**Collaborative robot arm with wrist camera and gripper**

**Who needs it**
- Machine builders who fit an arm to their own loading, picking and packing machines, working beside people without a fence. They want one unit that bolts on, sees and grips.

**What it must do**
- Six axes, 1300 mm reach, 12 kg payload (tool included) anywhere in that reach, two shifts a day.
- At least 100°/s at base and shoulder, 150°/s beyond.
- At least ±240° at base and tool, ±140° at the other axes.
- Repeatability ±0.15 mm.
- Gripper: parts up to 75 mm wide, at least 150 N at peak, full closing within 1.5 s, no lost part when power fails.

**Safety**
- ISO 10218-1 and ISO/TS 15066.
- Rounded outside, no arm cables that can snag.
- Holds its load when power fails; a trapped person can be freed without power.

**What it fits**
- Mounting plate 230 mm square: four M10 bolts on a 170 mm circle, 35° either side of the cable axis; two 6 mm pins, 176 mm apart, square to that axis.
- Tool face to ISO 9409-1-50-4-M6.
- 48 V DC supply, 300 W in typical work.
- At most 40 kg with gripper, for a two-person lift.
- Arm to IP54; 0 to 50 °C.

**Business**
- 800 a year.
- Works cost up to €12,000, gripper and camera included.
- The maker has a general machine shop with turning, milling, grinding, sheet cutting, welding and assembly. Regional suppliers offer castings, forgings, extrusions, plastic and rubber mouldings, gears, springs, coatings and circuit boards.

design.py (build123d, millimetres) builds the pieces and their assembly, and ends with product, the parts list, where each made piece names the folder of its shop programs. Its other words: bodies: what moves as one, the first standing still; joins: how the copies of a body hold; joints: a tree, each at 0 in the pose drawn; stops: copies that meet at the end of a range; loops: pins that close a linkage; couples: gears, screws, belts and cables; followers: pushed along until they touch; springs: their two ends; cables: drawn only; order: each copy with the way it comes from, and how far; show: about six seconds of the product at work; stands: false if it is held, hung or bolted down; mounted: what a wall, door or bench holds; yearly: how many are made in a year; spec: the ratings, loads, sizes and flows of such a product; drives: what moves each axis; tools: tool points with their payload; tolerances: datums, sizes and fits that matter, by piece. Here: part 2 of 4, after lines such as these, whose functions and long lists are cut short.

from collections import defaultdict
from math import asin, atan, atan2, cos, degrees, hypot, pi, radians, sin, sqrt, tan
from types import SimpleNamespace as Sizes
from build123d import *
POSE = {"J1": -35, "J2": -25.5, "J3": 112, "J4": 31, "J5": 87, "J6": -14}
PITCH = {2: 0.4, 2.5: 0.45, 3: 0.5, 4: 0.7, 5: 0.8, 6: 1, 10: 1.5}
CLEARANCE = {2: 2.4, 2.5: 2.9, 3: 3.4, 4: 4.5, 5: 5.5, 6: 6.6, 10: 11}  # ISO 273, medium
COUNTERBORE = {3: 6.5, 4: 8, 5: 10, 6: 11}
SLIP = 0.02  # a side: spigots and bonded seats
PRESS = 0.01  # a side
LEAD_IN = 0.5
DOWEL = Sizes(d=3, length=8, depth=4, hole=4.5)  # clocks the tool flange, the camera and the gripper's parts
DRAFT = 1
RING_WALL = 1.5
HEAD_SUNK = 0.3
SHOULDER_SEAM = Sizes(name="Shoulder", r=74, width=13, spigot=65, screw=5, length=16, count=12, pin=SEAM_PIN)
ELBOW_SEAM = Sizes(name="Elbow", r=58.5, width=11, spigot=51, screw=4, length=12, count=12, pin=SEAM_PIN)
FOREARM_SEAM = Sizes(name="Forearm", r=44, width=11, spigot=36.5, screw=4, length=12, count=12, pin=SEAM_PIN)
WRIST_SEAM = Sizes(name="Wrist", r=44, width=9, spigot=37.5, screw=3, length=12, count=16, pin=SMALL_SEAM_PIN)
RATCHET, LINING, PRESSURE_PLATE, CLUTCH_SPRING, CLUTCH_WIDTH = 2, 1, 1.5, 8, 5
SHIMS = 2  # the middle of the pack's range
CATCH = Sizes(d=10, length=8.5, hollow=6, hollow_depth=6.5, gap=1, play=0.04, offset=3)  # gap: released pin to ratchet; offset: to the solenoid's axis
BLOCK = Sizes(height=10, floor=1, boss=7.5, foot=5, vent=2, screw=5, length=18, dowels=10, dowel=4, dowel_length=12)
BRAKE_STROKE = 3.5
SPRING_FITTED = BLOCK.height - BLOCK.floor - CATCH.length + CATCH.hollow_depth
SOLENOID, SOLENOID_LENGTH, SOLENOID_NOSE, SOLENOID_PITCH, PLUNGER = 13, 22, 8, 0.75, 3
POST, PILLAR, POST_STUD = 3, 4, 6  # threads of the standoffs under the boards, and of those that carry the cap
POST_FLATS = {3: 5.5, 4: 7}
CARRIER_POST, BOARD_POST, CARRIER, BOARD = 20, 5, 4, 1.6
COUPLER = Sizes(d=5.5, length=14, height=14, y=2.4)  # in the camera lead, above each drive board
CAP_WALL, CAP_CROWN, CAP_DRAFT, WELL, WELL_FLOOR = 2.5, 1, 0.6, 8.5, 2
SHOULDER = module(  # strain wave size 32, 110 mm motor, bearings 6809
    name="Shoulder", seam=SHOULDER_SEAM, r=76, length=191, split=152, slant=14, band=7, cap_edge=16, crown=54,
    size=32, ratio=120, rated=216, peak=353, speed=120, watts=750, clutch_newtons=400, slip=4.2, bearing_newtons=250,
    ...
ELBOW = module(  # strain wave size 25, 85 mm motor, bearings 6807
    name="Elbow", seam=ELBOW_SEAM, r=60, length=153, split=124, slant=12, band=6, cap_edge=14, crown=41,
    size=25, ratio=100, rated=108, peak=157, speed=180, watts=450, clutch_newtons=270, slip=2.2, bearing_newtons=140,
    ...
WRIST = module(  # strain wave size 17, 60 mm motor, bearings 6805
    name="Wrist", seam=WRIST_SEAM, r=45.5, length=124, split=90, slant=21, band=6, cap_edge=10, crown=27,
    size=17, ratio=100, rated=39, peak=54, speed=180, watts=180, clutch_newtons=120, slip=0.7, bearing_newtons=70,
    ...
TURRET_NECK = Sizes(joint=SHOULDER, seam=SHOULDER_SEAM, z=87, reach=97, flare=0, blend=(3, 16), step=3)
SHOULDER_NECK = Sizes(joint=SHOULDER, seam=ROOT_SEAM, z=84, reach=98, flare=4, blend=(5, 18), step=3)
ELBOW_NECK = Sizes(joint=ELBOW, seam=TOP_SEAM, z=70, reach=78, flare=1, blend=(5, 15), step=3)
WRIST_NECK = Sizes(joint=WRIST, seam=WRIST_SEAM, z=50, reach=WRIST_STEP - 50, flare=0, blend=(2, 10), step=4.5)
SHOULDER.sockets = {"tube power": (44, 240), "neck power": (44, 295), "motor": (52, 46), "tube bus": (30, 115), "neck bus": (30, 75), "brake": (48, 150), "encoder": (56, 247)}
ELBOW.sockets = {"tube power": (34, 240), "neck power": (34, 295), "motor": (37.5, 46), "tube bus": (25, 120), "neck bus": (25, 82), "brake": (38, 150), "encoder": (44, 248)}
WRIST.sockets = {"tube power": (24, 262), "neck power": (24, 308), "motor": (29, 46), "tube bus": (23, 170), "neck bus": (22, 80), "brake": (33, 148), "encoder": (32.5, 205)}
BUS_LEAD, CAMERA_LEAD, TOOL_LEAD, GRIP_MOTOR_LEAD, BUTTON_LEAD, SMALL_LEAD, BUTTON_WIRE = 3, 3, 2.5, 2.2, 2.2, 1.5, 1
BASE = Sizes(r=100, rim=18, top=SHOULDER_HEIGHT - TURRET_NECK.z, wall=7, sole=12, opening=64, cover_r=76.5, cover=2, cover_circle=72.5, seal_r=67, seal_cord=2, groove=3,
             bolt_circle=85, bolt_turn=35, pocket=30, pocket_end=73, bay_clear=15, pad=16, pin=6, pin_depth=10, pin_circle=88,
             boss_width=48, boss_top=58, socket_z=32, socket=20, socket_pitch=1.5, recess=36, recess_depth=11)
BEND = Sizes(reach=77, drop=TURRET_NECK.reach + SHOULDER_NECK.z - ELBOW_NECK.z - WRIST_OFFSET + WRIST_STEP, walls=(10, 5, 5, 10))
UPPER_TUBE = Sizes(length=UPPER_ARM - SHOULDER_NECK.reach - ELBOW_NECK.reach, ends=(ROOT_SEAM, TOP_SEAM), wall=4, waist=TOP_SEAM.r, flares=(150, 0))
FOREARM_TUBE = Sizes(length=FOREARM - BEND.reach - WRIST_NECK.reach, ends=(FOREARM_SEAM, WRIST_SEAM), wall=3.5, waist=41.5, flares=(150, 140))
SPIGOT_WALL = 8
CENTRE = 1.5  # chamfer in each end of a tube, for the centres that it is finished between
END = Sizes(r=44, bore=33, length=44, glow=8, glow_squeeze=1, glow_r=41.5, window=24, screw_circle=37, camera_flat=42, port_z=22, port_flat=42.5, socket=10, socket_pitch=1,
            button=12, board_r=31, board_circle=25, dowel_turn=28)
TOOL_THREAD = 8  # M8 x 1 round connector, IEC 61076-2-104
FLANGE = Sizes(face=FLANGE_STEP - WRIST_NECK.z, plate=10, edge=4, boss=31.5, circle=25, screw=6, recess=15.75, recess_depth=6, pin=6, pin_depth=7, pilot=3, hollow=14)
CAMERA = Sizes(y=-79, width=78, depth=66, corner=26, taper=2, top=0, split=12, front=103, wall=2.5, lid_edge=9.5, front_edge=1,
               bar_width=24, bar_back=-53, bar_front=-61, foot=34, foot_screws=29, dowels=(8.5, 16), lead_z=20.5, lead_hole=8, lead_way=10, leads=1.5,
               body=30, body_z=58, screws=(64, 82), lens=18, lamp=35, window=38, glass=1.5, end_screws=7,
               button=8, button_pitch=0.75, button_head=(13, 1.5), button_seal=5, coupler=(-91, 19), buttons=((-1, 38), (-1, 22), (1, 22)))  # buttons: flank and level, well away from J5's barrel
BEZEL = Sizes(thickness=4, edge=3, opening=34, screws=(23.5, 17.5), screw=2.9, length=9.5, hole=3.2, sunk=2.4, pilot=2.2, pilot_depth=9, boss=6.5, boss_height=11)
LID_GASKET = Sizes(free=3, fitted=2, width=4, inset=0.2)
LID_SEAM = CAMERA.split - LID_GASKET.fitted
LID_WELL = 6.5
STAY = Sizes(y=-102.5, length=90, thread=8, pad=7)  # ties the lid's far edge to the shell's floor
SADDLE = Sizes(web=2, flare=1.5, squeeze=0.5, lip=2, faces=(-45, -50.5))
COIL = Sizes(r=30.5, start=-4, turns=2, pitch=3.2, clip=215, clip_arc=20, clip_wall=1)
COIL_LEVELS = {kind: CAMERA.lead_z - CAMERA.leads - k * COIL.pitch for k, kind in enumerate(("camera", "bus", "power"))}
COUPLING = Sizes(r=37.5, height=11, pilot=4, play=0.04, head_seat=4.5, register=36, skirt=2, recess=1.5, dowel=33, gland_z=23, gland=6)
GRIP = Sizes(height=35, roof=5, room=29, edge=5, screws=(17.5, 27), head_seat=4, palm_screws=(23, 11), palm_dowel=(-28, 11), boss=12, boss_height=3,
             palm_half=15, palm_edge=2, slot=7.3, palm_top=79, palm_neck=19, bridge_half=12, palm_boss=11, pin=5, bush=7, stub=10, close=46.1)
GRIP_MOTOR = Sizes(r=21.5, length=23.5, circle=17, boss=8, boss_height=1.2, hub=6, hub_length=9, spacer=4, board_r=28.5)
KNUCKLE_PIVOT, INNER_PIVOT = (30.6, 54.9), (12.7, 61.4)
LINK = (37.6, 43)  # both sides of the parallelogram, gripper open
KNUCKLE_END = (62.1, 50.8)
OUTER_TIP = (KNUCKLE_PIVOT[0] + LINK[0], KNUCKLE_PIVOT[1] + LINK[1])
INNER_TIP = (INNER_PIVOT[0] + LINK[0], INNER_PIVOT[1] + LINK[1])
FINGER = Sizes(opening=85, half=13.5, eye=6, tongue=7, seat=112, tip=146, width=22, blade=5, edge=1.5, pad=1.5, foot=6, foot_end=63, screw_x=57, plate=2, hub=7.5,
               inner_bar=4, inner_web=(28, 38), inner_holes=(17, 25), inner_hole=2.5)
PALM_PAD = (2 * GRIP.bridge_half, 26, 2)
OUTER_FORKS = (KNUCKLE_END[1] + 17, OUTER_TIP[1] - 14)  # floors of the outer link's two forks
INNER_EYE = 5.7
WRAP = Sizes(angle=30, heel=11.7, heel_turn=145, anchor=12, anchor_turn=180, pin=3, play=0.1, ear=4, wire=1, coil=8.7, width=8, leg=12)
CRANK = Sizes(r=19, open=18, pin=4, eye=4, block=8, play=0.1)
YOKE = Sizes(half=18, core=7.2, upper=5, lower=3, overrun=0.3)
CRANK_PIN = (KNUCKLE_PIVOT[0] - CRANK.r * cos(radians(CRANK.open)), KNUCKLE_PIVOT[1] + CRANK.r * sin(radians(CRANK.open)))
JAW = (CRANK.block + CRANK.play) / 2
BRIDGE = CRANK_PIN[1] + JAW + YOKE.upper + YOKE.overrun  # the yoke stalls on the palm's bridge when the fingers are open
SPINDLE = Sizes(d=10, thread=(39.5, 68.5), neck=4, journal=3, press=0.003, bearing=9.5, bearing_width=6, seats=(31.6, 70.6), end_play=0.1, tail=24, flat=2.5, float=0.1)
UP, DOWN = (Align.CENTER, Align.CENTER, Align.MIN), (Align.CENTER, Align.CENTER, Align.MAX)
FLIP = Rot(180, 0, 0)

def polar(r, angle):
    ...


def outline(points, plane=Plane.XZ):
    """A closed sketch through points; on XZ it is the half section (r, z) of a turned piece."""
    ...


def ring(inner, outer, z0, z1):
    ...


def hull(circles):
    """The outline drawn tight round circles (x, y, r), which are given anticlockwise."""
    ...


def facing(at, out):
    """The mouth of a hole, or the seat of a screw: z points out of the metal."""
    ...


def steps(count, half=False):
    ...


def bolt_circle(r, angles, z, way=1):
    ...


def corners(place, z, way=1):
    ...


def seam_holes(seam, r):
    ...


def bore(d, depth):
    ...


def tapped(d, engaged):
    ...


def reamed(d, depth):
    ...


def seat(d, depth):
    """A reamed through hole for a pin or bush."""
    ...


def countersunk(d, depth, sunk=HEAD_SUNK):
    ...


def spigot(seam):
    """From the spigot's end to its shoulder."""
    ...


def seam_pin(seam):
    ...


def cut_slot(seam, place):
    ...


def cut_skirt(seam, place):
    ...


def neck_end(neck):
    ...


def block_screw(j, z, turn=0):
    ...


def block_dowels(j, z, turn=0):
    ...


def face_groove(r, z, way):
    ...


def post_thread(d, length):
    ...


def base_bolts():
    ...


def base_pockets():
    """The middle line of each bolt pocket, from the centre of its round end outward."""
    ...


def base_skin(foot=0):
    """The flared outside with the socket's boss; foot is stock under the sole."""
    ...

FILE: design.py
def base_room():
    shoulder = BASE.top - SHOULDER_SEAM.width
    throat = SHOULDER_SEAM.spigot - 3
    return [(0, 0), (BASE.opening, 0), (BASE.opening, BASE.sole - 2), (BASE.opening + 2, BASE.sole), (BASE.opening + 4, BASE.sole), (BASE.opening + 6, BASE.sole + 2),
            (BASE.opening + 6, shoulder - 20), (throat, shoulder - 5), (throat, BASE.top), (0, BASE.top)]


def base_bays():
    """Cored bays that thin the wall between the bolt pockets."""
    floor, shoulder, outer = BASE.sole + 2, BASE.top - SHOULDER_SEAM.width, BASE.r - BASE.wall - 1
    with BuildSketch(Plane.XZ) as section:
        Polygon((BASE.opening, floor), (outer + 2, floor), (SHOULDER_SEAM.spigot, shoulder - 3), (BASE.opening - 4, shoulder - 3), align=None)
        fillet(section.vertices().sort_by(Axis.X)[-1], 4)
    with BuildPart() as bays:
        for middle, half in ((0, BASE.bolt_turn - BASE.bay_clear), *((side, 90 - BASE.bolt_turn - BASE.bay_clear) for side in (90, 270))):
            revolve(section.sketch.rotate(Axis.Z, middle - half), Axis.Z, 2 * half)
    return bays.part


def base_cover_screws(z):
    return bolt_circle(BASE.cover_circle, steps(8), z, -1)


def base_groove_floor():
    return BASE.cover + 0.5 + 0.8 * BASE.seal_cord


def base_pins():
    return bolt_circle(BASE.pin_circle, (90, 270), 0, -1)


def base_socket():
    return facing((-BASE.r + BASE.recess_depth, 0, BASE.socket_z), (-1, 0, 0))


def make_base():
    with BuildPart() as base:
        add(base_skin())
        with Locations((0, 0, BASE.top)):
            Cylinder(SHOULDER_SEAM.r - RING_WALL, SHOULDER_SEAM.width, align=DOWN)
        revolve(outline(base_room()), Axis.Z, mode=Mode.SUBTRACT)
        add(base_bays(), mode=Mode.SUBTRACT)
        cut_skirt(SHOULDER_SEAM, Pos(0, 0, BASE.top))
        with BuildSketch(Plane.XY.offset(BASE.pad)):
            for inner, outer in base_pockets():
                SlotCenterPoint(outer, inner, BASE.pocket)
        extrude(amount=BASE.top - SHOULDER_SEAM.width - BASE.pad, mode=Mode.SUBTRACT)
        with Locations(*(Pos(x, y, BASE.pad) for x, y in base_bolts())):
            bore(CLEARANCE[10], BASE.pad)
        Cylinder(BASE.cover_r + 0.3, BASE.cover + 0.5, align=UP, mode=Mode.SUBTRACT)
        revolve(ring(BASE.seal_r - BASE.groove / 2, BASE.seal_r + BASE.groove / 2, 0, base_groove_floor()), Axis.Z, mode=Mode.SUBTRACT)
        with Locations(*base_cover_screws(BASE.cover + 0.5)):
            tapped(3, 6)
        with Locations(*base_pins()):
            reamed(BASE.pin, BASE.pin_depth)
        with Locations(base_socket()):
            Cylinder(BASE.recess / 2, 2 * BASE.recess_depth, align=UP, mode=Mode.SUBTRACT)
            bore(BASE.socket, 25)
    return base.part


def make_base_cover():
    with BuildPart() as cover:
        Cylinder(BASE.cover_r, BASE.cover, align=UP)
        with Locations(*base_cover_screws(0)):
            countersunk(3, BASE.cover, 0)
    return cover.part


def make_panel_part(thread, length, head, height):
    """A socket, button or gland that screws into a wall."""
    with BuildPart() as piece:
        Cylinder(head / 2, height, align=UP)
        chamfer(piece.edges().sort_by(Axis.Z)[-1], min(height / 3, 0.6))
        Cylinder(thread / 2, length, align=DOWN)
    return piece.part


# ================================================================ upper arm, elbow bend and forearm
def tube_ends(tube):
    """Both ends as seams: z points from the spigot's shoulder into the tube."""
    return Location(), Pos(0, 0, tube.length) * FLIP


def tube_side(tube, wall=0, short=0):
    """The tube's side, a straight waist that flares to its rings; with a wall, the inside, which ends short of them."""
    waist, joints = tube.waist - wall, []
    with BuildLine() as side:
        for seam, flare, end, inward in zip(tube.ends, tube.flares, (0, tube.length), (1, -1)):
            joints.append((waist, end + inward * max(flare, short)))
            if flare:
                TangentArc(joints[-1], (waist + (seam.r - tube.waist) * (1 - short / flare) ** 2, end + inward * short), tangent=(0, -inward))
        Line(*joints)
    return side.line, *(tuple(side.vertices().sort_by(Axis.Y)[k])[:2] for k in (0, -1))


def tube_body(tube):
    side, start, end = tube_side(tube)
    with BuildPart() as body:
        with BuildSketch(Plane.XZ):
            with BuildLine():
                add(side)
                Polyline(end, (0, tube.length), (0, 0), start)
            make_face()
        revolve(axis=Axis.Z)
    return body.part


def tube_room(tube, past=0):
    """The cored inside: an even wall that thickens into the spigots."""
    (first, last), (side, start, end) = tube.ends, tube_side(tube, tube.wall, 28)
    with BuildPart() as room:
        with BuildSketch(Plane.XZ):
            with BuildLine():
                add(side)
                Polyline(end, (last.spigot - SPIGOT_WALL, tube.length - 3), (last.spigot - SPIGOT_WALL, tube.length + last.width + past), (0, tube.length + last.width + past),
                         (0, -first.width - past), (first.spigot - SPIGOT_WALL, -first.width - past), (first.spigot - SPIGOT_WALL, 3), start)
            make_face()
        revolve(axis=Axis.Z)
    return room.part


def make_arm_tube(tube):
    with BuildPart() as arm:
        add(tube_body(tube))
        for seam, end in zip(tube.ends, tube_ends(tube)):
            revolve(outline([(0, -seam.width), *spigot(seam), (0, 0)]).moved(end), Axis.Z)
        add(tube_room(tube), mode=Mode.SUBTRACT)
        for seam, end in zip(tube.ends, tube_ends(tube)):
            with Locations(end * Pos(0, 0, -seam.width)):
                Cone(seam.spigot - SPIGOT_WALL + CENTRE, seam.spigot - SPIGOT_WALL - CENTRE, 2 * CENTRE, align=UP, mode=Mode.SUBTRACT)
            with Locations(*(end * hole for hole in seam_holes(seam, seam.spigot))):
                bore(seam.screw, SPIGOT_WALL + 1)
            with Locations(end * seam_pin(seam)):
                reamed(seam.pin.d - 2 * PRESS, seam.pin.depth)
    return arm.part


def bend_end():
    return Location(Plane((BEND.reach, 0, -BEND.drop), x_dir=(0, 0, -1), z_dir=(1, 0, 0)))


def bend_body(hollow):
    """The quarter turn from J3's output to the forearm: its outside, or its cored inside."""
    start, end, sections = -ELBOW_SEAM.width, BEND.reach - FOREARM_SEAM.width, []
    for k, wall in enumerate(BEND.walls):
        t = k / (len(BEND.walls) - 1)
        c, s = polar(1, 90 * t)
        throat = Vector(ELBOW_SEAM.r + (end - ELBOW_SEAM.r) * t, 0, start + (FOREARM_SEAM.r - BEND.drop - start) * t)
        back = Vector(end - (end + ELBOW_SEAM.r) * c, 0, start - (FOREARM_SEAM.r + BEND.drop + start) * s)
        chord = throat - back
        sections.append(Wire.make_circle(chord.length / 2 - wall * hollow, Plane((throat + back) / 2, x_dir=chord, z_dir=(chord.Z, 0, -chord.X))))
    return Solid.make_loft(sections)


def make_elbow_bend():
    ends = ((ELBOW_SEAM, Location()), (FOREARM_SEAM, bend_end()))
    with BuildPart() as bend:
        add(bend_body(False))
        for seam, end in ends:
            with Locations(end):
                Cylinder(seam.r - RING_WALL, seam.width, align=DOWN)
        add(bend_body(True), mode=Mode.SUBTRACT)
        for seam, end in ends:
            cut_skirt(seam, end)
    return bend.part


# ================================================================ end module and camera
def end_section():
    seam, step = WRIST_SEAM, END.length - END.glow
    return [(seam.spigot + LEAD_IN, 0), (seam.r - RING_WALL, 0), (seam.r - RING_WALL, seam.width), (END.r, seam.width), (END.r, step), (END.glow_r, step), (END.glow_r, END.length),
            (END.bore + LEAD_IN, END.length), (END.bore, END.length - LEAD_IN), (END.bore, seam.width + 0.5), (seam.spigot, seam.width + 0.5), (seam.spigot, LEAD_IN)]


def end_ports():
    """The 8-pin socket, the 5-pin socket and the hand-guiding button."""
    return [facing((*polar(END.port_flat, a), END.port_z), (*polar(1, a), 0)) for a in (0, 180, 90)]


def camera_foot_screws(y):
    return [facing((side * CAMERA.end_screws, y, CAMERA.foot_screws), (0, -1, 0)) for side in (-1, 1)]


def flange_screws(z):
    return bolt_circle(END.screw_circle, steps(4, half=True), z)


def flange_dowel(way):
    return facing((*polar(END.screw_circle, END.dowel_turn), END.length), (0, 0, way))


def camera_dowels(way):
    return [facing((side * CAMERA.dowels[0], -END.camera_flat, CAMERA.dowels[1]), (0, way, 0)) for side in (-1, 1)]


def dowel_seat():
    reamed(DOWEL.d - 2 * PRESS, DOWEL.depth)


def dowel_hole():
    reamed(DOWEL.d + SLIP, DOWEL.hole)


def make_end_body():
    with BuildPart() as body:
        revolve(outline(end_section()), Axis.Z)
        cut_slot(WRIST_SEAM, FLIP)
        with Locations(*(FLIP * hole for hole in seam_holes(WRIST_SEAM, WRIST_SEAM.r - RING_WALL))):
            countersunk(WRIST_SEAM.screw, WRIST_SEAM.r - WRIST_SEAM.spigot)
        with Locations((0, 0, END.length)):  # the lamps shine through these windows
            Box(2 * END.r, END.window, END.glow - 0.5, align=DOWN, mode=Mode.SUBTRACT)
            Box(END.window, 2 * END.r, END.glow - 0.5, align=DOWN, mode=Mode.SUBTRACT)
        with Locations(*flange_screws(END.length)):
            tapped(4, 6.5)
        with Locations((0, -END.camera_flat - 5, WRIST_SEAM.width)):
            Box(END.r, 10, CAMERA.foot + 0.5 - WRIST_SEAM.width, align=UP, mode=Mode.SUBTRACT)
        with Locations(*camera_foot_screws(-END.camera_flat)):
            bore(4, END.camera_flat - END.bore + 2)
        with Locations(flange_dowel(1), *camera_dowels(-1)):
            dowel_seat()
        with Locations(facing((0, -END.camera_flat, CAMERA.lead_z), (0, -1, 0))):
            bore(CAMERA.lead_way, END.camera_flat - END.bore + 1)
        for port, d in zip(end_ports(), (END.socket, END.socket, END.button)):
            with Locations(port):
                Cylinder(d / 2 + 2.5, 3, align=UP, mode=Mode.SUBTRACT)
                bore(d, END.port_flat - END.bore + 1)
    return body.part


def make_coil_clip():
    """It lies on the wall, about +x, and grips the three leads in one slot."""
    low, high = COIL_LEVELS["power"], COIL_LEVELS["camera"]
    side = CAMERA_LEAD / 2 + COIL.clip_wall
    with BuildSketch(Plane.XZ) as section:
        with Locations((COIL.r - side, (low + high) / 2)):
            Rectangle(END.bore - COIL.r + side, high - low + 2 * side, align=(Align.MIN, Align.CENTER))
        with Locations((COIL.r, (low + high) / 2)):
            SlotCenterToCenter(high - low, CAMERA_LEAD, 90, mode=Mode.SUBTRACT)
    with BuildPart() as clip:
        revolve(section.sketch.rotate(Axis.Z, -COIL.clip_arc / 2), Axis.Z, COIL.clip_arc)
    return clip.part


def light_ring_section():
    """Translucent rubber, which body and flange squeeze by 11%: it seals the lamp windows."""
    over = END.glow_squeeze / 2
    return [(END.glow_r, -over), (END.r - over, -over), (END.r, 0), (END.r, END.glow), (END.r - over, END.glow + over), (END.glow_r, END.glow + over)]


def make_light_ring():
    with BuildPart() as glow:
        revolve(outline(light_ring_section()), Axis.Z)
    return glow.part


def tool_flange_section():
    plate, floor = END.length + FLANGE.plate, FLANGE.face - FLANGE.recess_depth
    back, pilot = END.length - FLANGE.pilot, END.bore - SLIP
    return [(0, floor - 4), (FLANGE.hollow, floor - 4), (FLANGE.hollow, END.length + 1), (pilot - 2, END.length + 1), (pilot - 2, back), (pilot - LEAD_IN, back), (pilot, back + LEAD_IN), (pilot, END.length),
            (END.r, END.length), (END.r, plate - FLANGE.edge), (END.r - 0.6, plate - 1.8), (END.r - 2, plate - 0.5), (END.r - FLANGE.edge, plate), (FLANGE.boss, plate), (FLANGE.boss, FLANGE.face - LEAD_IN), (FLANGE.boss - LEAD_IN, FLANGE.face),
            (FLANGE.recess + LEAD_IN, FLANGE.face), (FLANGE.recess, FLANGE.face - LEAD_IN), (FLANGE.recess, floor), (0, floor)]


def tool_screws(z):
    return bolt_circle(FLANGE.circle, steps(4, half=True), z)


def tool_pin(z):
    return bolt_circle(FLANGE.circle, (90,), z)


def tool_board_posts(z):
    return bolt_circle(END.board_circle, (0, 180), z, -1)


def make_tool_flange():
    plate = END.length + FLANGE.plate
    with BuildPart() as flange:
        revolve(outline(tool_flange_section()), Axis.Z)
        with Locations(*tool_screws(FLANGE.face)):
            tapped(FLANGE.screw, 8)
        with Locations(*tool_pin(FLANGE.face)):
            reamed(FLANGE.pin, FLANGE.pin_depth)
        with Locations(*flange_screws(plate)):
            bore(CLEARANCE[4], FLANGE.plate)
            bore(COUNTERBORE[4], 4.5)
        with Locations(*tool_board_posts(END.length + 1)):
            tapped(POST, POST_STUD)
        with Locations(flange_dowel(-1)):
            dowel_hole()
    return flange.part


def make_round_board(r, circle):
    with BuildPart() as board:
        Cylinder(r, BOARD, align=UP)
        with Locations((circle, 0, BOARD), (-circle, 0, BOARD)):
            bore(3.2, BOARD)
    return board.part


def camera_body(wall, lid):
    """Half of the camera housing, from its seam to the lens or to the lid's top; with a wall, the room in it."""
    depth = (LID_SEAM - CAMERA.top if lid else CAMERA.front - CAMERA.split) - wall
    with BuildPart() as body:
        with BuildSketch(Plane((0, CAMERA.y, LID_SEAM if lid else CAMERA.split), x_dir=(1, 0, 0), z_dir=(0, 0, -1 if lid else 1))):
            RectangleRounded(CAMERA.width - 2 * wall, CAMERA.depth - 2 * wall, CAMERA.corner - wall)
        extrude(amount=depth, taper=CAMERA.taper)
        fillet(body.edges().group_by(Axis.Z)[0 if lid else -1], max((CAMERA.lid_edge if lid else CAMERA.front_edge) - wall, 0.5))
    return body.part


def bar_screws(z, way):
    return [facing((side * CAMERA.end_screws, (CAMERA.bar_back + CAMERA.bar_front) / 2, z), (0, 0, way)) for side in (-1, 1)]


def stay_screw(z, way):
    return facing((0, STAY.y, z), (0, 0, way))


def lid_screws(depth=WELL_FLOOR):
    """Two go into the bracket, and one into the stay."""
    return [*bar_screws(CAMERA.split - depth, -1), stay_screw(LID_SEAM - depth, -1)]


def bezel_screws(z):
    return [Pos(0, CAMERA.y) * place for place in corners(BEZEL.screws, z)]


def teach_buttons():
    lean = radians(CAMERA.taper)
    return [facing((side * (CAMERA.width / 2 - (z - CAMERA.split) * tan(lean)), CAMERA.y, z), (side * cos(lean), 0, sin(lean))) for side, z in CAMERA.buttons]


def camera_shell_skin():
    with BuildPart() as skin:
        add(camera_body(0, False))
        with Locations((0, CAMERA.y, CAMERA.front)):
            bore(CAMERA.window + 0.4, CAMERA.glass + 0.1)
            bore(BEZEL.opening, CAMERA.wall)
        with Locations(*bar_screws(CAMERA.front, 1), stay_screw(CAMERA.front, 1)):
            countersunk(3, CAMERA.front - LID_SEAM - STAY.length, 0.1)
        with Locations(*bezel_screws(CAMERA.front)):
            bore(BEZEL.pilot, BEZEL.pilot_depth)
    return skin.part


def foot_outline(wider, y, flare=0):
    """The bracket's foot seen along y, and so much more on its three sides."""
    half, top = CAMERA.bar_width / 2 + wider, CAMERA.foot + wider
    return outline([(-half - flare, CAMERA.split), (half + flare, CAMERA.split), (half, top), (-half, top)], Plane.XZ.offset(-y))


def camera_shell_room():
    """The inside, with the bosses for the bezel's screws, the pad for the stay and the slot for the saddle."""
    with BuildPart() as room:
        add(camera_body(CAMERA.wall, False))
        with Locations(*bezel_screws(CAMERA.front)):
            Cone(BEZEL.boss / 2 - BEZEL.boss_height * tan(radians(DRAFT)), BEZEL.boss / 2, BEZEL.boss_height, align=DOWN, mode=Mode.SUBTRACT)
        with Locations(stay_screw(LID_SEAM + STAY.length, 1)):
            Cylinder(STAY.pad / 2, CAMERA.wall, align=UP, mode=Mode.SUBTRACT)
        extrude(foot_outline(SADDLE.web, -END.camera_flat, SADDLE.flare), 15, dir=(0, -1, 0))
    return room.part


def saddle_skin():
    """Its groove takes the edge of the shell's slot."""
    outside, inside = SADDLE.faces
    with BuildPart() as skin:
        extrude(foot_outline(SADDLE.web + SADDLE.lip, outside, SADDLE.flare), outside - inside, dir=(0, -1, 0))
        add(camera_body(0, False) - camera_shell_room(), mode=Mode.SUBTRACT)
    return skin.part


def saddle_room():
    outside, inside = SADDLE.faces
    with BuildPart() as room:
        extrude(foot_outline(-SADDLE.squeeze, outside), outside - inside, dir=(0, -1, 0))
    return room.part


def make_saddle():
    """Seals the shell to the bracket's foot, which squeezes it by 12 to 20%."""
    with BuildPart() as saddle:
        add(saddle_skin())
        add(saddle_room(), mode=Mode.SUBTRACT)
    return saddle.part


def make_camera_shell():
    with BuildPart() as shell:
        add(camera_shell_skin())
        add(camera_shell_room(), mode=Mode.SUBTRACT)
        with Locations(*teach_buttons()):
            bore(CAMERA.button + 0.2, CAMERA.wall + 1)
    return shell.part


def make_camera_bezel():
    inset = (CAMERA.front - CAMERA.split) * tan(radians(CAMERA.taper)) + CAMERA.front_edge / 2
    with BuildPart() as bezel:
        with BuildSketch(), Locations((0, CAMERA.y)):
            RectangleRounded(CAMERA.width - 2 * inset, CAMERA.depth - 2 * inset, CAMERA.corner - inset)
            Circle(BEZEL.opening / 2, mode=Mode.SUBTRACT)
        extrude(amount=BEZEL.thickness)
        fillet(bezel.edges().group_by(Axis.Z)[-1], BEZEL.edge)
        with Locations(*bezel_screws(BEZEL.thickness)):
            bore(BEZEL.hole, BEZEL.thickness)
            bore(COUNTERBORE[3], BEZEL.sunk)
    return bezel.part


def lid_wells(wall):
    """The wells for the lid's screws, or with a wall the bosses round them; these stop on bracket and stay, and set the gasket's squeeze."""
    left, right, far = lid_screws(WELL_FLOOR * (not wall))
    with BuildPart() as wells:
        with BuildSketch(Plane((left.position + right.position) / 2, x_dir=(1, 0, 0), z_dir=(0, 0, -1))):
            SlotCenterToCenter(2 * CAMERA.end_screws, LID_WELL + 2 * wall)
        extrude(amount=CAMERA.split - CAMERA.top + 1, taper=-DRAFT)
        with BuildSketch(Plane(far)):
            Circle(LID_WELL / 2 + wall)
        extrude(amount=CAMERA.split - CAMERA.top + 1, taper=-DRAFT)
    return wells.part


def lid_seam():
    return Plane((0, 0, LID_SEAM), z_dir=(0, 0, -1))


def camera_lid_skin():
    with BuildPart() as skin:
        add(camera_body(0, True))
        add(lid_wells(WELL_FLOOR).split(lid_seam(), Keep.BOTTOM))
        add(lid_wells(0), mode=Mode.SUBTRACT)
        with Locations(*lid_screws()):
            bore(CLEARANCE[3], WELL_FLOOR)
    return skin.part


def camera_lid_room():
    with BuildPart() as room:
        add(camera_body(CAMERA.wall, True))
        add(lid_wells(WELL_FLOOR), mode=Mode.SUBTRACT)
    return room.part


def gasket_edges():
    """Width, depth and corner radius of the lid gasket's outer and inner edge."""
    return [(CAMERA.width - 2 * inset, CAMERA.depth - 2 * inset, CAMERA.corner - inset) for inset in (LID_GASKET.inset, LID_GASKET.inset + LID_GASKET.width)]


def make_lid_gasket():
    """Closed-cell EPDM foam, self-adhesive; the lid squeezes it by a third onto shell, saddle and bracket."""
    outer, inner = gasket_edges()
    with BuildPart() as gasket:
        with BuildSketch():
            RectangleRounded(*outer)
            RectangleRounded(*inner, mode=Mode.SUBTRACT)
        extrude(amount=LID_GASKET.free)
    return gasket.part


def make_stay():
    with BuildPart() as stay:
        with BuildSketch():
            RegularPolygon(POST_FLATS[POST] / 2, 6, major_radius=False)
        extrude(amount=STAY.length)
        with Locations(*stay_ends()):
            bore(POST, STAY.thread)
    return stay.part


def stay_ends():
    return [facing((0, 0, 0), (0, 0, -1)), facing((0, 0, STAY.length), (0, 0, 1))]


def make_teach_button():
    with BuildPart() as button:
        add(make_panel_part(CAMERA.button, 8, *CAMERA.button_head))
        revolve(face_groove(CAMERA.button_seal, 0, 1), Axis.Z, mode=Mode.SUBTRACT)
    return button.part


def make_camera_lid():
    with BuildPart() as lid:
        add(camera_lid_skin())
        add(camera_lid_room(), mode=Mode.SUBTRACT)
    return lid.part


def camera_screws(y):
    return [facing((0, y, z), (0, 1, 0)) for z in CAMERA.screws]


def camera_lead_hole():
    return facing((0, CAMERA.bar_front, CAMERA.lead_z), (0, -1, 0))


def make_lead_grommet():
    """Seals the arm from the camera housing, and grips the camera lead and the button lead."""
    r, length = CAMERA.lead_hole / 2, -CAMERA.bar_front - END.camera_flat - 0.5
    with BuildPart() as grommet:
        with Locations(camera_lead_hole()):
            Cylinder(r + 0.3, length, align=DOWN)
            Cylinder(r + 1.5, 1, align=UP)
        with BuildSketch(Plane.XZ.offset(END.camera_flat)):
            for d, side in ((CAMERA_LEAD, -1), (BUTTON_LEAD, 1)):
                with Locations((0, CAMERA.lead_z + side * CAMERA.leads)):
                    Circle(d / 2)
        extrude(amount=length + 2, mode=Mode.SUBTRACT)
    return grommet.part


def make_camera_bracket():
    end = CAMERA.front - CAMERA.wall
    with BuildPart() as bracket:
        with BuildSketch(Plane.YZ) as side:
            Polygon((CAMERA.bar_front, CAMERA.split), (-END.camera_flat, CAMERA.split), (-END.camera_flat, CAMERA.foot), (CAMERA.bar_back, CAMERA.foot), (CAMERA.bar_back, end), (CAMERA.bar_front, end), align=None)
            fillet(side.vertices().sort_by_distance((CAMERA.bar_back, CAMERA.foot))[0], 4.2)
        extrude(amount=CAMERA.bar_width / 2, both=True)
        with Locations(*camera_foot_screws(CAMERA.bar_front)):
            bore(CLEARANCE[4], -CAMERA.bar_front - END.camera_flat)
            bore(COUNTERBORE[4], 6)
        with Locations(camera_lead_hole()):
            bore(CAMERA.lead_hole, -CAMERA.bar_front - END.camera_flat)
        with Locations(*camera_screws(CAMERA.bar_back)):
            bore(CLEARANCE[3], CAMERA.bar_back - CAMERA.bar_front)
            bore(COUNTERBORE[3], 3.5)
        with Locations(*bar_screws(end, 1), *bar_screws(CAMERA.split, -1)):
            tapped(3, 6)
        with Locations(*camera_dowels(1)):
            dowel_hole()
    return bracket.part


def make_camera():
    depth, tip = 2 * (CAMERA.bar_front - CAMERA.y), CAMERA.front - CAMERA.wall - 0.5
    with BuildPart() as camera:
        with Locations((0, CAMERA.y, CAMERA.body_z)):
            Box(CAMERA.body, depth, CAMERA.body, align=UP)
            Cylinder(CAMERA.lens / 2, tip - CAMERA.body_z, align=UP)
        with Locations((0, CAMERA.y, tip - 3)):
            Cylinder(CAMERA.lamp / 2, BOARD, align=DOWN)
            with PolarLocations(CAMERA.lens / 2 + 4.5, 8):
                Box(3, 3, 1.5, align=UP)
        with Locations(*camera_screws(CAMERA.bar_front)):
            bore(3, 5)
    return camera.part


def make_window():
    with BuildPart() as window:
        Cylinder(CAMERA.window / 2, CAMERA.glass, align=UP)
    return window.part


def make_tool_socket():
    with BuildPart() as socket:
        add(make_panel_part(END.socket, 9, END.socket + 3, 3))
        with Locations((0, 0, 3)):
            bore(TOOL_THREAD, 6)
    return socket.part


def make_tool_plug():
    """Angled M8 plug of the gripper's lead."""
    with BuildPart() as plug:
        Cylinder(5, 9, align=UP)
        Cylinder(TOOL_THREAD / 2, 5, align=DOWN)
        with Locations(facing((0, 0, 5), (1, 0, 0))):
            Cylinder(3.5, 14, align=UP)
    return plug.part


# ================================================================ gripper
def coupling_section():
    back, pilot, register = -COUPLING.height, FLANGE.recess - COUPLING.play, COUPLING.register - SLIP
    step = -COUPLING.skirt - 0.2
    return [(0, back - COUPLING.pilot), (pilot - LEAD_IN, back - COUPLING.pilot), (pilot, back - COUPLING.pilot + LEAD_IN), (pilot, back), (COUPLING.r - LEAD_IN, back), (COUPLING.r, back + LEAD_IN),
            (COUPLING.r, step), (register, step), (register, -LEAD_IN), (register - LEAD_IN, 0), (GRIP.room, 0), (GRIP.room, -COUPLING.recess), (0, -COUPLING.recess)]


def coupling_dowel(way):
    return facing((COUPLING.dowel, 0, 0), (0, 0, way))


def palm_dowel(way):
    return facing((*GRIP.palm_dowel, GRIP.height), (0, 0, way))


def make_coupling():
    """It stays on the robot's flange; the closed gripper comes off it with four screws."""
    with BuildPart() as coupling:
        revolve(outline(coupling_section()), Axis.Z)
        with Locations(*tool_screws(0)):
            bore(CLEARANCE[FLANGE.screw], COUPLING.height)
            bore(COUNTERBORE[FLANGE.screw], COUPLING.height - COUPLING.head_seat)
        with Locations(*tool_pin(0)):
            bore(FLANGE.pin - 2 * PRESS, COUPLING.height)
        with Locations(*corners(GRIP.screws, 0)):
            bore(4, COUPLING.height)
        with Locations(coupling_dowel(1)):
            dowel_seat()
    return coupling.part


def grip_housing_section():
    """A skirt centres it on the coupling, and the boss round the lead screw's lower bearing centres the palm."""
    roof, top, floor = GRIP.height - GRIP.roof, GRIP.height + GRIP.boss_height, SPINDLE.seats[0]
    boss, bearing, pilot = GRIP.boss - SLIP, SPINDLE.bearing - PRESS / 2, GRIP_MOTOR.boss + SLIP
    return [(GRIP.room, 0), (COUPLING.register, 0), (COUPLING.register, 0.3 - COUPLING.skirt), (COUPLING.register + 0.3, -COUPLING.skirt), (COUPLING.r, -COUPLING.skirt),
            (COUPLING.r, GRIP.height - GRIP.edge), (COUPLING.r - 0.7, GRIP.height - 2.3), (COUPLING.r - 2.3, GRIP.height - 0.7), (COUPLING.r - GRIP.edge, GRIP.height),
            (boss, GRIP.height), (boss, top - LEAD_IN), (boss - LEAD_IN, top), (bearing + 0.3, top), (bearing, top - 0.3), (bearing, floor), (pilot, floor), (pilot, roof + 0.3), (pilot + 0.3, roof), (GRIP.room, roof)]


def motor_screws(z):
    return bolt_circle(GRIP_MOTOR.circle, steps(4, half=True), z)


def grip_board_screws(depth):
    """On the motor's back."""
    return bolt_circle(GRIP_MOTOR.circle, (0, 180), GRIP.height - GRIP.roof - GRIP_MOTOR.length - depth, -1)


def grip_gland():
    return facing((0, COUPLING.r - 1, COUPLING.gland_z), (0, 1, 0))


def make_gripper_housing():
    with BuildPart() as housing:
        revolve(outline(grip_housing_section()), Axis.Z)
        with Locations(*corners(GRIP.screws, GRIP.height)):
            bore(CLEARANCE[4], GRIP.height)
            bore(COUNTERBORE[4], GRIP.head_seat)
        with Locations(*corners(GRIP.palm_screws, GRIP.height)):
            bore(CLEARANCE[3], GRIP.roof)
        with Locations(*motor_screws(GRIP.height)):
            countersunk(3, GRIP.roof, 0.2)
        with Locations(palm_dowel(1)):
            dowel_seat()
        with Locations(coupling_dowel(-1)):
            dowel_hole()
        with Locations(grip_gland()):
            Cylinder(COUPLING.gland / 2 + 2, 3, align=UP, mode=Mode.SUBTRACT)
            bore(COUPLING.gland, COUPLING.r - GRIP.room)
    return housing.part


def across(points, y):
    return [facing((x, y, z), (0, 1, 0)) for x, z in points]


def both_sides(point):
    return [point, (-point[0], point[1])]


def palm_outline():
    (x, z), corner = KNUCKLE_PIVOT, 4
    top, foot = (GRIP.palm_neck - corner, GRIP.palm_top - corner), (x - 3, GRIP.height)
    with BuildSketch(Plane.XZ) as side:
        add(hull([(*foot, corner), (x, z, GRIP.palm_boss), (*top, corner), (-top[0], top[1], corner), (-x, z, GRIP.palm_boss), (-foot[0], foot[1], corner)]))
        with Locations((0, GRIP.height)):
            Rectangle(100, 20, align=(Align.CENTER, Align.MAX), mode=Mode.SUBTRACT)
    return side.sketch


def stub_holes(side):
    return [facing((x, side * GRIP.palm_half, z), (0, side, 0)) for x, z in both_sides(INNER_PIVOT)]


def stub_depth():
    return GRIP.stub - FINGER.inner_bar - 0.5


def make_palm():
    floor = SPINDLE.seats[1] + SPINDLE.bearing_width
    with BuildPart() as palm:
        extrude(palm_outline(), GRIP.palm_half, both=True)
        fillet([e for e in palm.edges() if abs(abs(e.center().Y) - GRIP.palm_half) < 0.01 and e.center().Z > GRIP.height + 0.1], GRIP.palm_edge)
        with Locations((0, 0, GRIP.height)):
            Box(100, 2 * GRIP.slot, BRIDGE - GRIP.height, align=UP, mode=Mode.SUBTRACT)
            Cylinder(SPINDLE.bearing + LEAD_IN, BRIDGE - GRIP.height, align=UP, mode=Mode.SUBTRACT)
        with BuildSketch(Plane.XY.offset(BRIDGE)):
            with Locations(*((side * (GRIP.bridge_half + 25), 0) for side in (-1, 1))):
                RectangleRounded(50, 2 * GRIP.slot, 3.2)
        extrude(amount=GRIP.palm_top - BRIDGE, mode=Mode.SUBTRACT)
        with Locations(facing((0, 0, GRIP.height), (0, 0, -1))):
            seat(2 * GRIP.boss, GRIP.boss_height + 0.5)
        with Locations(facing((0, 0, BRIDGE), (0, 0, -1))):
            seat(2 * SPINDLE.bearing - PRESS, floor - BRIDGE)
            bore(SPINDLE.bearing + 3, floor + 0.5 - BRIDGE)
        with Locations(*across(both_sides(KNUCKLE_PIVOT), GRIP.palm_half)):
            seat(GRIP.pin - 2 * PRESS, 2 * GRIP.palm_half)
        with Locations(*stub_holes(1), *stub_holes(-1)):
            seat(GRIP.pin - 2 * PRESS, stub_depth())
            bore(GRIP.pin - 0.2, GRIP.palm_half)
        with Locations(*corners(GRIP.palm_screws, GRIP.height, -1)):
            tapped(3, 7)
        with Locations(palm_dowel(-1)):
            dowel_hole()
    return palm.part


def spindle_section():
    (start, end), (lower, upper), r = SPINDLE.thread, SPINDLE.seats, SPINDLE.d / 2
    journal, sliding, tail, edge = SPINDLE.journal + SPINDLE.press, SPINDLE.journal - PRESS / 2, SPINDLE.journal - SPINDLE.float, r - SPINDLE.neck
    shoulder = lower + SPINDLE.bearing_width + SPINDLE.end_play
    return [(0, SPINDLE.tail), (tail - LEAD_IN, SPINDLE.tail), (tail, SPINDLE.tail + LEAD_IN), (tail, lower - 0.3), (sliding, lower), (sliding, shoulder),
            (SPINDLE.neck, shoulder), (SPINDLE.neck, start - edge), (r, start), (r, end), (SPINDLE.neck, end + edge), (SPINDLE.neck, upper), (journal, upper),
            (journal, upper + SPINDLE.bearing_width - 0.3), (journal - 0.3, upper + SPINDLE.bearing_width), (0, upper + SPINDLE.bearing_width)]


def make_lead_screw():
    """It runs in two bearings of its own, and its flatted tail floats in the gear motor's hub."""
    with BuildPart() as spindle:
        revolve(outline(spindle_section()), Axis.Z)
        with Locations((SPINDLE.flat - SPINDLE.float + 1, 0, SPINDLE.tail)):
            Box(2, 2 * SPINDLE.journal, SPINDLE.seats[0] - 0.3 - SPINDLE.tail, align=UP, mode=Mode.SUBTRACT)
    return spindle.part


def yoke_wing():
    """Half the width of the yoke's jaws and of the slide blocks, which lie between the knuckle plates."""
    return FINGER.tongue - FINGER.plate - 0.2


def make_yoke():
    with BuildPart() as yoke:
        with Locations((0, 0, -JAW - YOKE.lower)):
            Box(2 * YOKE.core, 2 * YOKE.core, YOKE.lower + 2 * JAW + YOKE.upper, align=UP)
            Box(2 * YOKE.half, 2 * yoke_wing(), YOKE.lower, align=UP)
        with Locations((0, 0, JAW)):
            Box(2 * YOKE.half, 2 * yoke_wing(), YOKE.upper, align=UP)
        Hole(SPINDLE.d / 2)
    return yoke.part


def make_slide_block():
    with BuildPart() as block:
        Box(CRANK.block, CRANK.block, 2 * yoke_wing(), align=UP)
        with Locations((0, 0, 2 * yoke_wing())):
            seat(CRANK.pin + 3 * PRESS, 2 * yoke_wing())
    return block.part


def by_knuckle_end(r, angle):
    return tuple(Vector(KNUCKLE_END) + Vector(polar(r, angle)))[:2]


def heel_pin(wrap=0):
    return by_knuckle_end(WRAP.heel, WRAP.heel_turn - wrap)


def anchor_pin():
    return by_knuckle_end(WRAP.anchor, WRAP.anchor_turn)

def knuckle_holes():
    """The knuckle plate's reamed holes and their sizes; its y is the gripper's z."""
    return [(KNUCKLE_PIVOT, GRIP.bush), (KNUCKLE_END, GRIP.bush), (CRANK_PIN, CRANK.pin - 2 * PRESS), (anchor_pin(), WRAP.pin - 2 * PRESS)]


def make_knuckle_plate():
    short = degrees(0.8 * WRAP.play / WRAP.heel)  # the slot is wider than the heel pin, but ends at it
    with BuildPart() as plate:
        with BuildSketch():
            add(hull([(*CRANK_PIN, CRANK.eye), (*KNUCKLE_PIVOT, FINGER.hub), (*KNUCKLE_END, FINGER.eye), (*heel_pin(WRAP.angle), WRAP.ear)]))
            SlotArc(ThreePointArc(*(heel_pin(a) for a in (short, WRAP.angle / 2, WRAP.angle - short))), WRAP.pin + 2 * WRAP.play, mode=Mode.SUBTRACT)
        extrude(amount=FINGER.plate)
        for place, d in knuckle_holes():
            with Locations((*place, FINGER.plate)):
                bore(d, FINGER.plate)
    return plate.part


def spring_legs():
    """Each leg of the finger spring: its root on the coil, its direction and its y."""
    legs = []
    for r, turn, side in ((WRAP.heel, WRAP.heel_turn, 1), (WRAP.anchor, WRAP.anchor_turn, -1)):
        heading = turn - side * degrees(asin((WRAP.coil + WRAP.wire + WRAP.pin) / 2 / r))
        (x, z), (dx, dz) = by_knuckle_end(WRAP.coil / 2, heading + 90 * side), polar(1, heading)
        legs.append(facing((x, side * (WRAP.width / 2 - WRAP.wire), z), (dx, 0, dz)))
    return legs


def make_finger_spring():
    with BuildPart() as spring:
        with Locations(*across([KNUCKLE_END], WRAP.width / 2)):
            Cylinder((WRAP.coil + WRAP.wire) / 2 + 0.05, WRAP.width, align=DOWN)
            bore(WRAP.coil - WRAP.wire - 0.1, WRAP.width)
        with Locations(*spring_legs()):
            Cylinder(WRAP.wire / 2, WRAP.leg, align=UP)
    return spring.part


def outer_link_holes():
    return [(KNUCKLE_END, GRIP.pin), (OUTER_TIP, GRIP.pin), (heel_pin(), WRAP.pin)]


def make_outer_link():
    eye, back = FINGER.eye, (KNUCKLE_END[0] + 1, KNUCKLE_END[1] + 11)
    with BuildPart() as link:
        with BuildSketch(Plane.XZ) as side:
            add(hull([(*KNUCKLE_END, eye + 1), (*back, eye), (*heel_pin(), WRAP.ear)]))
            add(hull([(*KNUCKLE_END, eye + 1), (*OUTER_TIP, eye)]))
            fillet(side.vertices().sort_by_distance((back[0] - eye, back[1] + 4))[0], 4.5)
        extrude(amount=FINGER.half, both=True)
        with Locations((KNUCKLE_END[0], 0, OUTER_FORKS[0])):
            Box(60, 2 * FINGER.tongue + 0.2, 30, align=DOWN, mode=Mode.SUBTRACT)
        with Locations((OUTER_TIP[0], 0, OUTER_FORKS[1])):
            Box(60, 2 * GRIP.slot, 30, align=UP, mode=Mode.SUBTRACT)
        for place, d in outer_link_holes():
            with Locations(*across([place], FINGER.half)):
                seat(d - 2 * PRESS, 2 * FINGER.half)
    return link.part


def inner_link_holes(y):
    return across([(x, 0) for x in FINGER.inner_holes], y)


def make_inner_link():
    """Built along x from its pivot on the palm."""
    length, (near, far), inside = hypot(*LINK), FINGER.inner_web, GRIP.palm_half + 0.3
    outside, eye = inside + FINGER.inner_bar, INNER_EYE + 0.3
    half = [(near, 0), (near, inside), (-eye, inside), (-eye, outside), (near + 3, outside), (far + 2, FINGER.half), (length + eye, FINGER.half), (length + eye, GRIP.slot), (far, GRIP.slot), (far, 0)]
    with BuildPart() as link:
        with BuildSketch() as plan:
            add(outline(half[1:-1] + [(x, -y) for x, y in half[-2:0:-1]], Plane.XY))
            fillet([v for v in plan.vertices() if v.X in (near, far, far + 2)], 3)
        extrude(amount=eye, both=True)
        with BuildSketch(Plane.XZ):
            SlotCenterPoint((length / 2, 0), (length, 0), 2 * INNER_EYE)
        extrude(amount=outside, both=True, mode=Mode.INTERSECT)
        with Locations(*(facing((0, side * outside, 0), (0, side, 0)) for side in (-1, 1))):
            seat(GRIP.bush, outside)
        with Locations(*inner_link_holes(outside)):
            bore(FINGER.inner_hole, 2 * outside)
        with Locations(*across([(length, 0)], FINGER.half)):
            seat(GRIP.pin - 2 * PRESS, 2 * FINGER.half)
    return link.part


def tip_screws(z):
    return [facing((FINGER.screw_x + 1, side * 3.5, z), (0, 0, 1)) for side in (-1, 1)]


def make_tip_carrier():
    with BuildPart() as carrier:
        with BuildSketch(Plane.XZ):
            add(hull([(*INNER_TIP, FINGER.eye), (*OUTER_TIP, FINGER.eye), (FINGER.foot_end, FINGER.seat - 2, 2), (INNER_TIP[0] - 3, FINGER.seat - 2, 2)]))
        extrude(amount=FINGER.tongue, both=True)
        with Locations(*across((INNER_TIP, OUTER_TIP), FINGER.tongue)):
            seat(GRIP.bush, 2 * FINGER.tongue)
        with Locations(*tip_screws(FINGER.seat)):
            tapped(3, 5)
    return carrier.part


def make_fingertip():
    face = FINGER.opening / 2 + FINGER.pad
    back, top = face + FINGER.blade, FINGER.seat + FINGER.foot - 1
    with BuildPart() as tip:
        with BuildSketch(Plane.XZ) as side:
            Polygon((face, FINGER.seat), (FINGER.foot_end, FINGER.seat), (FINGER.foot_end, top), (back + 1, top), (back, FINGER.tip - 3), (back - 2, FINGER.tip), (face, FINGER.tip), align=None)
            fillet([v for v in side.vertices() if abs(v.X - back - 1) < 0.01], 4.2)
            fillet([side.vertices().sort_by_distance(p)[0] for p in ((FINGER.foot_end, top), (back, FINGER.tip - 3), (back - 2, FINGER.tip))], FINGER.edge + 0.5)
        extrude(amount=FINGER.width / 2, both=True)
        fillet([e for e in tip.edges() if abs(abs(e.center().Y) - FINGER.width / 2) < 0.01 and e.center().X > face + 0.1 and e.center().Z > FINGER.seat + 0.1], FINGER.edge)
        with Locations(*tip_screws(top)):
            bore(CLEARANCE[3], FINGER.foot)
    return tip.part


def make_finger_pad():
    with BuildPart() as pad:
        with BuildSketch():
            RectangleRounded(FINGER.tip - FINGER.seat, FINGER.width, 1.5)
        extrude(amount=FINGER.pad)
    return pad.part


def make_palm_pad():
    with BuildPart() as pad:
        with BuildSketch():
            RectangleRounded(*PALM_PAD[:2], 1.5)
        extrude(amount=PALM_PAD[2])
    return pad.part


def make_gripper_motor():
    roof = GRIP.height - GRIP.roof
    with BuildPart() as motor:
        with Locations((0, 0, roof)):
            Cylinder(GRIP_MOTOR.r, GRIP_MOTOR.length, align=DOWN)
            Cylinder(GRIP_MOTOR.boss, GRIP_MOTOR.boss_height, align=UP)
        with Locations((0, 0, roof + GRIP_MOTOR.boss_height)):
            bore(2 * GRIP_MOTOR.hub + 0.08, GRIP_MOTOR.hub_length + 0.1)
        with Locations(*motor_screws(roof), *grip_board_screws(0)):
            bore(3, 6)
    return motor.part


def make_gripper_motor_hub():
    with BuildPart() as hub:
        with BuildSketch(Plane.XY.offset(GRIP.height - GRIP.roof + GRIP_MOTOR.boss_height)):
            Circle(GRIP_MOTOR.hub)
            Circle(SPINDLE.journal, mode=Mode.SUBTRACT)
            with Locations((SPINDLE.flat + 1, 0)):
                Rectangle(2, 2 * SPINDLE.journal)
        extrude(amount=-GRIP_MOTOR.hub_length)
    return hub.part


# ================================================================ frames
# For each joint: OUTPUT is fast to the output flange, HOUSING to the housing; both have z along the axis, toward the cap.
OUTPUT, HOUSING = {}, {}
OUTPUT["J1"] = Pos(0, 0, BASE.top) * Rot(0, 0, -POSE["J1"])
HOUSING["J1"] = Pos(0, 0, BASE.top) * Rot(0, 0, -90)
OUTPUT["J2"] = HOUSING["J1"] * neck_end(TURRET_NECK)
HOUSING["J2"] = OUTPUT["J2"] * Rot(0, 0, -POSE["J2"])
UPPER_FRAME = HOUSING["J2"] * neck_end(SHOULDER_NECK)
HOUSING["J3"] = UPPER_FRAME * tube_ends(UPPER_TUBE)[1] * neck_end(ELBOW_NECK).inverse()
OUTPUT["J3"] = HOUSING["J3"] * Rot(0, 0, 180 - POSE["J3"])
FOREARM_FRAME = OUTPUT["J3"] * bend_end()
HOUSING["J4"] = FOREARM_FRAME * tube_ends(FOREARM_TUBE)[1] * neck_end(WRIST_NECK).inverse()
OUTPUT["J4"] = HOUSING["J4"] * Rot(0, 0, POSE["J4"])
HOUSING["J5"] = OUTPUT["J4"] * neck_end(WRIST_NECK).inverse()
OUTPUT["J5"] = HOUSING["J5"] * Rot(0, 0, -POSE["J5"])
HOUSING["J6"] = OUTPUT["J5"] * neck_end(WRIST_NECK).inverse()
TOOL = HOUSING["J6"] * FLIP * Rot(0, 0, POSE["J6"])
OUTPUT["J6"] = TOOL * FLIP
HAND = TOOL * Pos(0, 0, FLANGE.face + COUPLING.height)
BASE_FRAME = Rot(0, 0, -POSE["J1"])

# name, size, name of the housing, the bodies of housing and output, and the positive sense of turning along z
AXES = [("J1", SHOULDER, "Turret housing", "shoulder", "base", 1), ("J2", SHOULDER, "Shoulder housing", "upper arm", "shoulder", -1),
        ("J3", ELBOW, "Elbow housing", "upper arm", "forearm", -1), ("J4", WRIST, "Wrist housing", "forearm", "wrist 1", 1),
        ("J5", WRIST, "Wrist housing", "wrist 1", "wrist 2", -1), ("J6", WRIST, "Wrist housing", "wrist 2", "end module", -1)]
LINKS = ["base", "shoulder", "upper arm", "forearm", "wrist 1", "wrist 2", "end module"]

# ================================================================ layout: every copy's place, body, joins and step of assembly
PLACES, BODIES, PIECES = defaultdict(list), {link: [] for link in LINKS}, {}
JOINS, JOINTS, STOPS, COUPLES, FOLLOWERS, LOOPS, SPRINGS, DRIVES, ORDER, CABLES = ([] for _ in range(10))
GREY, DARK, LIGHT, BRIGHT, BLACK = "#77736f paint", "#55514f plastic", "#c9c8c4 rubber", "#c3c8cb paint", "#1c1b1b anodised"


def point(frame, *p):
    return [round(v, 4) for v in (frame * Pos(*p)).position]


def way(frame, *d):
    return [round(v, 6) for v in ((frame * Pos(*d)).position - frame.position).normalized()]


def made(name, material, finish):
    PIECES[name] = {"folder": name.lower().replace(" ", "_"), "material": material, "finish": finish}
    return name


def bought(name, what, **more):
    PIECES[name] = {"bought": what, **more}
    return name


def thread(d, start, end, male=False, pitch=None):
    return {"male": male, "d": d, "pitch": pitch or PITCH[d], "from": start, "to": end}


def threads(d, holes, depth):
    return [thread(d, point(hole, 0, 0, 0), point(hole, 0, 0, -depth)) for hole in holes]


def put(name, body, *places):
    """Places copies of a piece on a body, and gives their names."""
    names = []
    for place in places:
        PLACES[name].append(place)
        names.append(f"{name}-{len(PLACES[name])}")
    BODIES.setdefault(body, []).extend(names)
    return names


def step(copies, frame=None, side=(0, 0, 1), travel=60):
    return {"put": copies} if frame is None else {"put": copies, "from": way(frame, *side), "travel": travel}


def one_by_one(copies, places, travel=25):
    return [step([copy], place, travel=travel) for copy, place in zip(copies, places)]


def join(how, first, *others):
    JOINS.extend([a, b, how] for a in first for other in others for b in other)


def screw(name, standard, d, length):
    return bought(name, f"{standard} M{d}x{length}")


# Liquid thread lock cracks PC-ABS: whatever touches a cap or the camera housing is locked by a nylon patch.
def post(length, d=POST):
    metal = "brass C360" if d == POST else "free-cutting steel 11SMnPb30"
    return bought(f"Standoff {length}", f"hex standoff M{d}x{length}, male and female, with a nylon patch", material=metal, finish="nickel", grams=round(0.0066 * POST_FLATS[d] ** 2 * length + 0.2, 1),
                  threads=[thread(d, [0, 0, 0], [0, 0, -POST_STUD], True), thread(d, [0, 0, length], [0, 0, length - post_thread(d, length)])])


def press_dowels(piece, body, *holes, size=DOWEL):
    """Presses dowels into a piece, and gives that step."""
    pins = put(bought(f"Dowel {size.d}", f"ISO2338 {size.d}x{size.length}"), body, *(hole * Pos(0, 0, -size.depth) for hole in holes))
    join("press", piece, pins)
    return step(pins, holes[0], travel=15)


def clock(seam, body, frame, spigot):
    return press_dowels(spigot, body, frame * seam_pin(seam), size=seam.pin)


def panel_part(name, what, d, pitch, length, finish, grams):
    return bought(name, what, finish=finish, grams=grams, threads=[thread(d, [0, 0, 0], [0, 0, -length], True, pitch)])


def close_seam(seam, body, frame, skirt):
    """Screws a skirt to its spigot and covers the heads."""
    places = [frame * hole for hole in seam_holes(seam, seam.r - RING_WALL - HEAD_SUNK)]
    name = screw(f"Seam screw M{seam.screw}, thread lock", "ISO10642", seam.screw, seam.length)
    ORDER.extend(one_by_one(put(name, body, *places), places))
    cover = put(made(f"{seam.name} seam ring", "silicone", LIGHT if seam in (SHOULDER_SEAM, WRIST_SEAM, ELBOW_SEAM) else "#96948f rubber"), body, frame)
    join("press", cover, skirt)  # it grips by its own stretch
    ORDER.append({"put": cover, "in_place": "opened"})  # stretched over the link


def socket_place(j, use):
    r, angle = j.sockets[use]
    return Pos(*polar(r, angle), j.board + BOARD) * Rot(0, 0, 90 * round(angle / 90 - 1) % 360)


def coupler_place(j):
    return Pos(j.way / 2, COUPLER.y, j.board + BOARD + COUPLER.height)


def socket_piece(j, use):
    kind = {"power": "Power connector", "motor": "Motor connector", "bus": "Four-pole connector", "brake": "Two-pole connector", "encoder": "Six-pole connector"}[use.split()[-1]]
    return "Wrist " + kind.lower() if j is WRIST and kind in ("Power connector", "Motor connector") else kind


for piece, what in (("Power connector", "XT30 keyed plug and socket, 2 poles, 30 A"), ("Motor connector", "MR30 keyed plug and socket, 3 poles, 30 A"),
                    ("Wrist power connector", "Nano-Fit keyed plug and socket, 4 poles, two for each lead, 15 A"), ("Wrist motor connector", "Nano-Fit keyed plug and socket, 3 poles, 8 A"),
                    ("Tool power connector", "JST XH keyed plug and socket, 4 poles, 3 A"), ("Gripper motor connector", "JST XH keyed plug and socket, 3 poles, 3 A"),
                    ("Four-pole connector", "JST GH keyed plug and socket, 4 poles"), ("Two-pole connector", "JST GH keyed plug and socket, 2 poles"), ("Three-pole connector", "JST GH keyed plug and socket, 3 poles"),
                    ("Six-pole connector", "JST GH keyed plug and socket, 6 poles"), ("Eight-pole connector", "JST GH keyed plug and socket, 8 poles")):
    bought(piece, what, material="PA6", finish="#e0b400 plastic" if what[1] in "TR" else "white plastic", grams=2 if what[1] in "TR" else 0.6)


def build_brake(axis, j, body, rotor_body, frame):
    """Drawn released: the solenoid holds the catch pin under the ratchet. Gives the steps, and the solenoid with its plunger."""
    n, catch_body, ratchet_body = j.name, f"{axis} brake catch", f"{axis} brake ratchet"
    at, rear = lambda z, x=0: frame * Pos(x, 0, z), lambda c: step(c, frame, travel=j.length)
    floor, under, over = j.deck + BLOCK.floor, j.ratchet - LINING, j.ratchet + RATCHET
    block = put(made(f"{n} catch block", "steel C45", "blackened steel"), body, at(j.deck))
    dowels = put(bought("Catch block dowel", f"ISO2338 {BLOCK.dowel}x{BLOCK.dowel_length}"), body, *(frame * h for h in block_dowels(j, j.deck - BLOCK.dowel_length / 2)))
    bolt = put(screw("Catch block screw, thread lock", "ISO4762", BLOCK.screw, BLOCK.length), body, *(frame * h for h in block_screw(j, j.deck + BLOCK.height)))
    spring = put(made("Brake spring", "spring steel", "steel"), body, at(floor, j.catch))
    catch = put(made("Catch pin", "alloy steel 42CrMo4", "steel"), catch_body, at(j.deck + BLOCK.height - CATCH.length, j.catch))
    unit = "tubular push solenoid 13 x 22 with conical pole and rear push knob, 24 V; 1 N at 4 mm on a 9 W pulse, holds 4 N on 1.5 W"
    coil = put(bought("Brake solenoid", unit, material="mild steel S235", finish="zinc steel", grams=18, threads=[thread(SOLENOID_NOSE, [0, 0, 0], [0, 0, -CARRIER], True, SOLENOID_PITCH)]),
               body, at(j.carrier + CARRIER, j.solenoid))  # screwed home with thread lock
    plunger = put(bought("Solenoid plunger", unit, material="mild steel S235", finish="steel", grams=4), catch_body, at(j.carrier + CARRIER, j.solenoid))

    shims = put(bought(f"{n} brake shims", f"pack of steel shim rings {2 * j.clutch_seat:g} x {2 * j.clutch_r:g}, 0 to {2 * SHIMS} thick in steps of 0.2, chosen for a slip torque of {j.slip} N m",
                       material="spring steel", finish="steel"), rotor_body, at(j.clutch))
    backing, lower, upper = (put(made(f"{n} pressure plate", "steel C45", "blackened steel"), rotor_body, at(z)) for z in (j.clutch + SHIMS, under - PRESSURE_PLATE, over + LINING))
    wave = put(bought(f"{n} brake wave spring", f"crest-to-crest wave spring for a {2 * j.clutch_seat:g} mm shaft, free height {2 * CLUTCH_SPRING:g}, {j.clutch_newtons} N at {CLUTCH_SPRING}",
                      material="spring steel", finish="blackened steel", grams=round(0.5 * j.clutch_seat)), rotor_body, at(j.clutch + SHIMS + PRESSURE_PLATE))
    linings = put(made(f"{n} brake lining", "phenolic laminate", "#6b4a2f plastic"), rotor_body, at(under), at(over))
    ratchet = put(made(f"{n} brake ratchet", "spring steel", "steel"), ratchet_body, at(j.ratchet))
    clip = put(bought(f"{n} retaining ring", f"spiral retaining ring for a {2 * j.clutch_seat:g} mm shaft", material="spring steel", finish="blackened steel"), rotor_body, at(j.clip))
    join("glue", lower, linings[:1])
    join("glue", upper, linings[1:])
    up = way(frame, 0, 0, 1)
    JOINTS.extend([
        {"name": f"{axis} brake", "type": "slide", "on": body, "moves": catch_body, "at": point(frame, j.catch, 0, j.deck + BLOCK.height / 2), "axis": up, "range": [0, BRAKE_STROKE], "holds_by": "load"},
        {"name": f"{axis} clutch", "type": "hinge", "on": rotor_body, "moves": ratchet_body, "at": point(frame, 0, 0, j.ratchet + RATCHET / 2), "axis": up, "holds_by": [linings[0], *ratchet]}])
    STOPS.extend({"joint": f"{axis} brake", "at": end, "between": [*plunger, *coil]} for end in (0, BRAKE_STROKE))
    SPRINGS.append({"copy": spring[0], "from": [body, point(frame, j.catch, 0, floor)], "to": [catch_body, point(frame, j.catch, 0, floor + SPRING_FITTED)]})
    clutch = (shims, backing, wave, lower, linings[:1], ratchet, linings[1:], upper)
    return [*(rear(c) for c in (dowels, block, bolt, spring, catch, *clutch)), {"put": clip, "in_place": "wound"}], dowels, coil + plunger
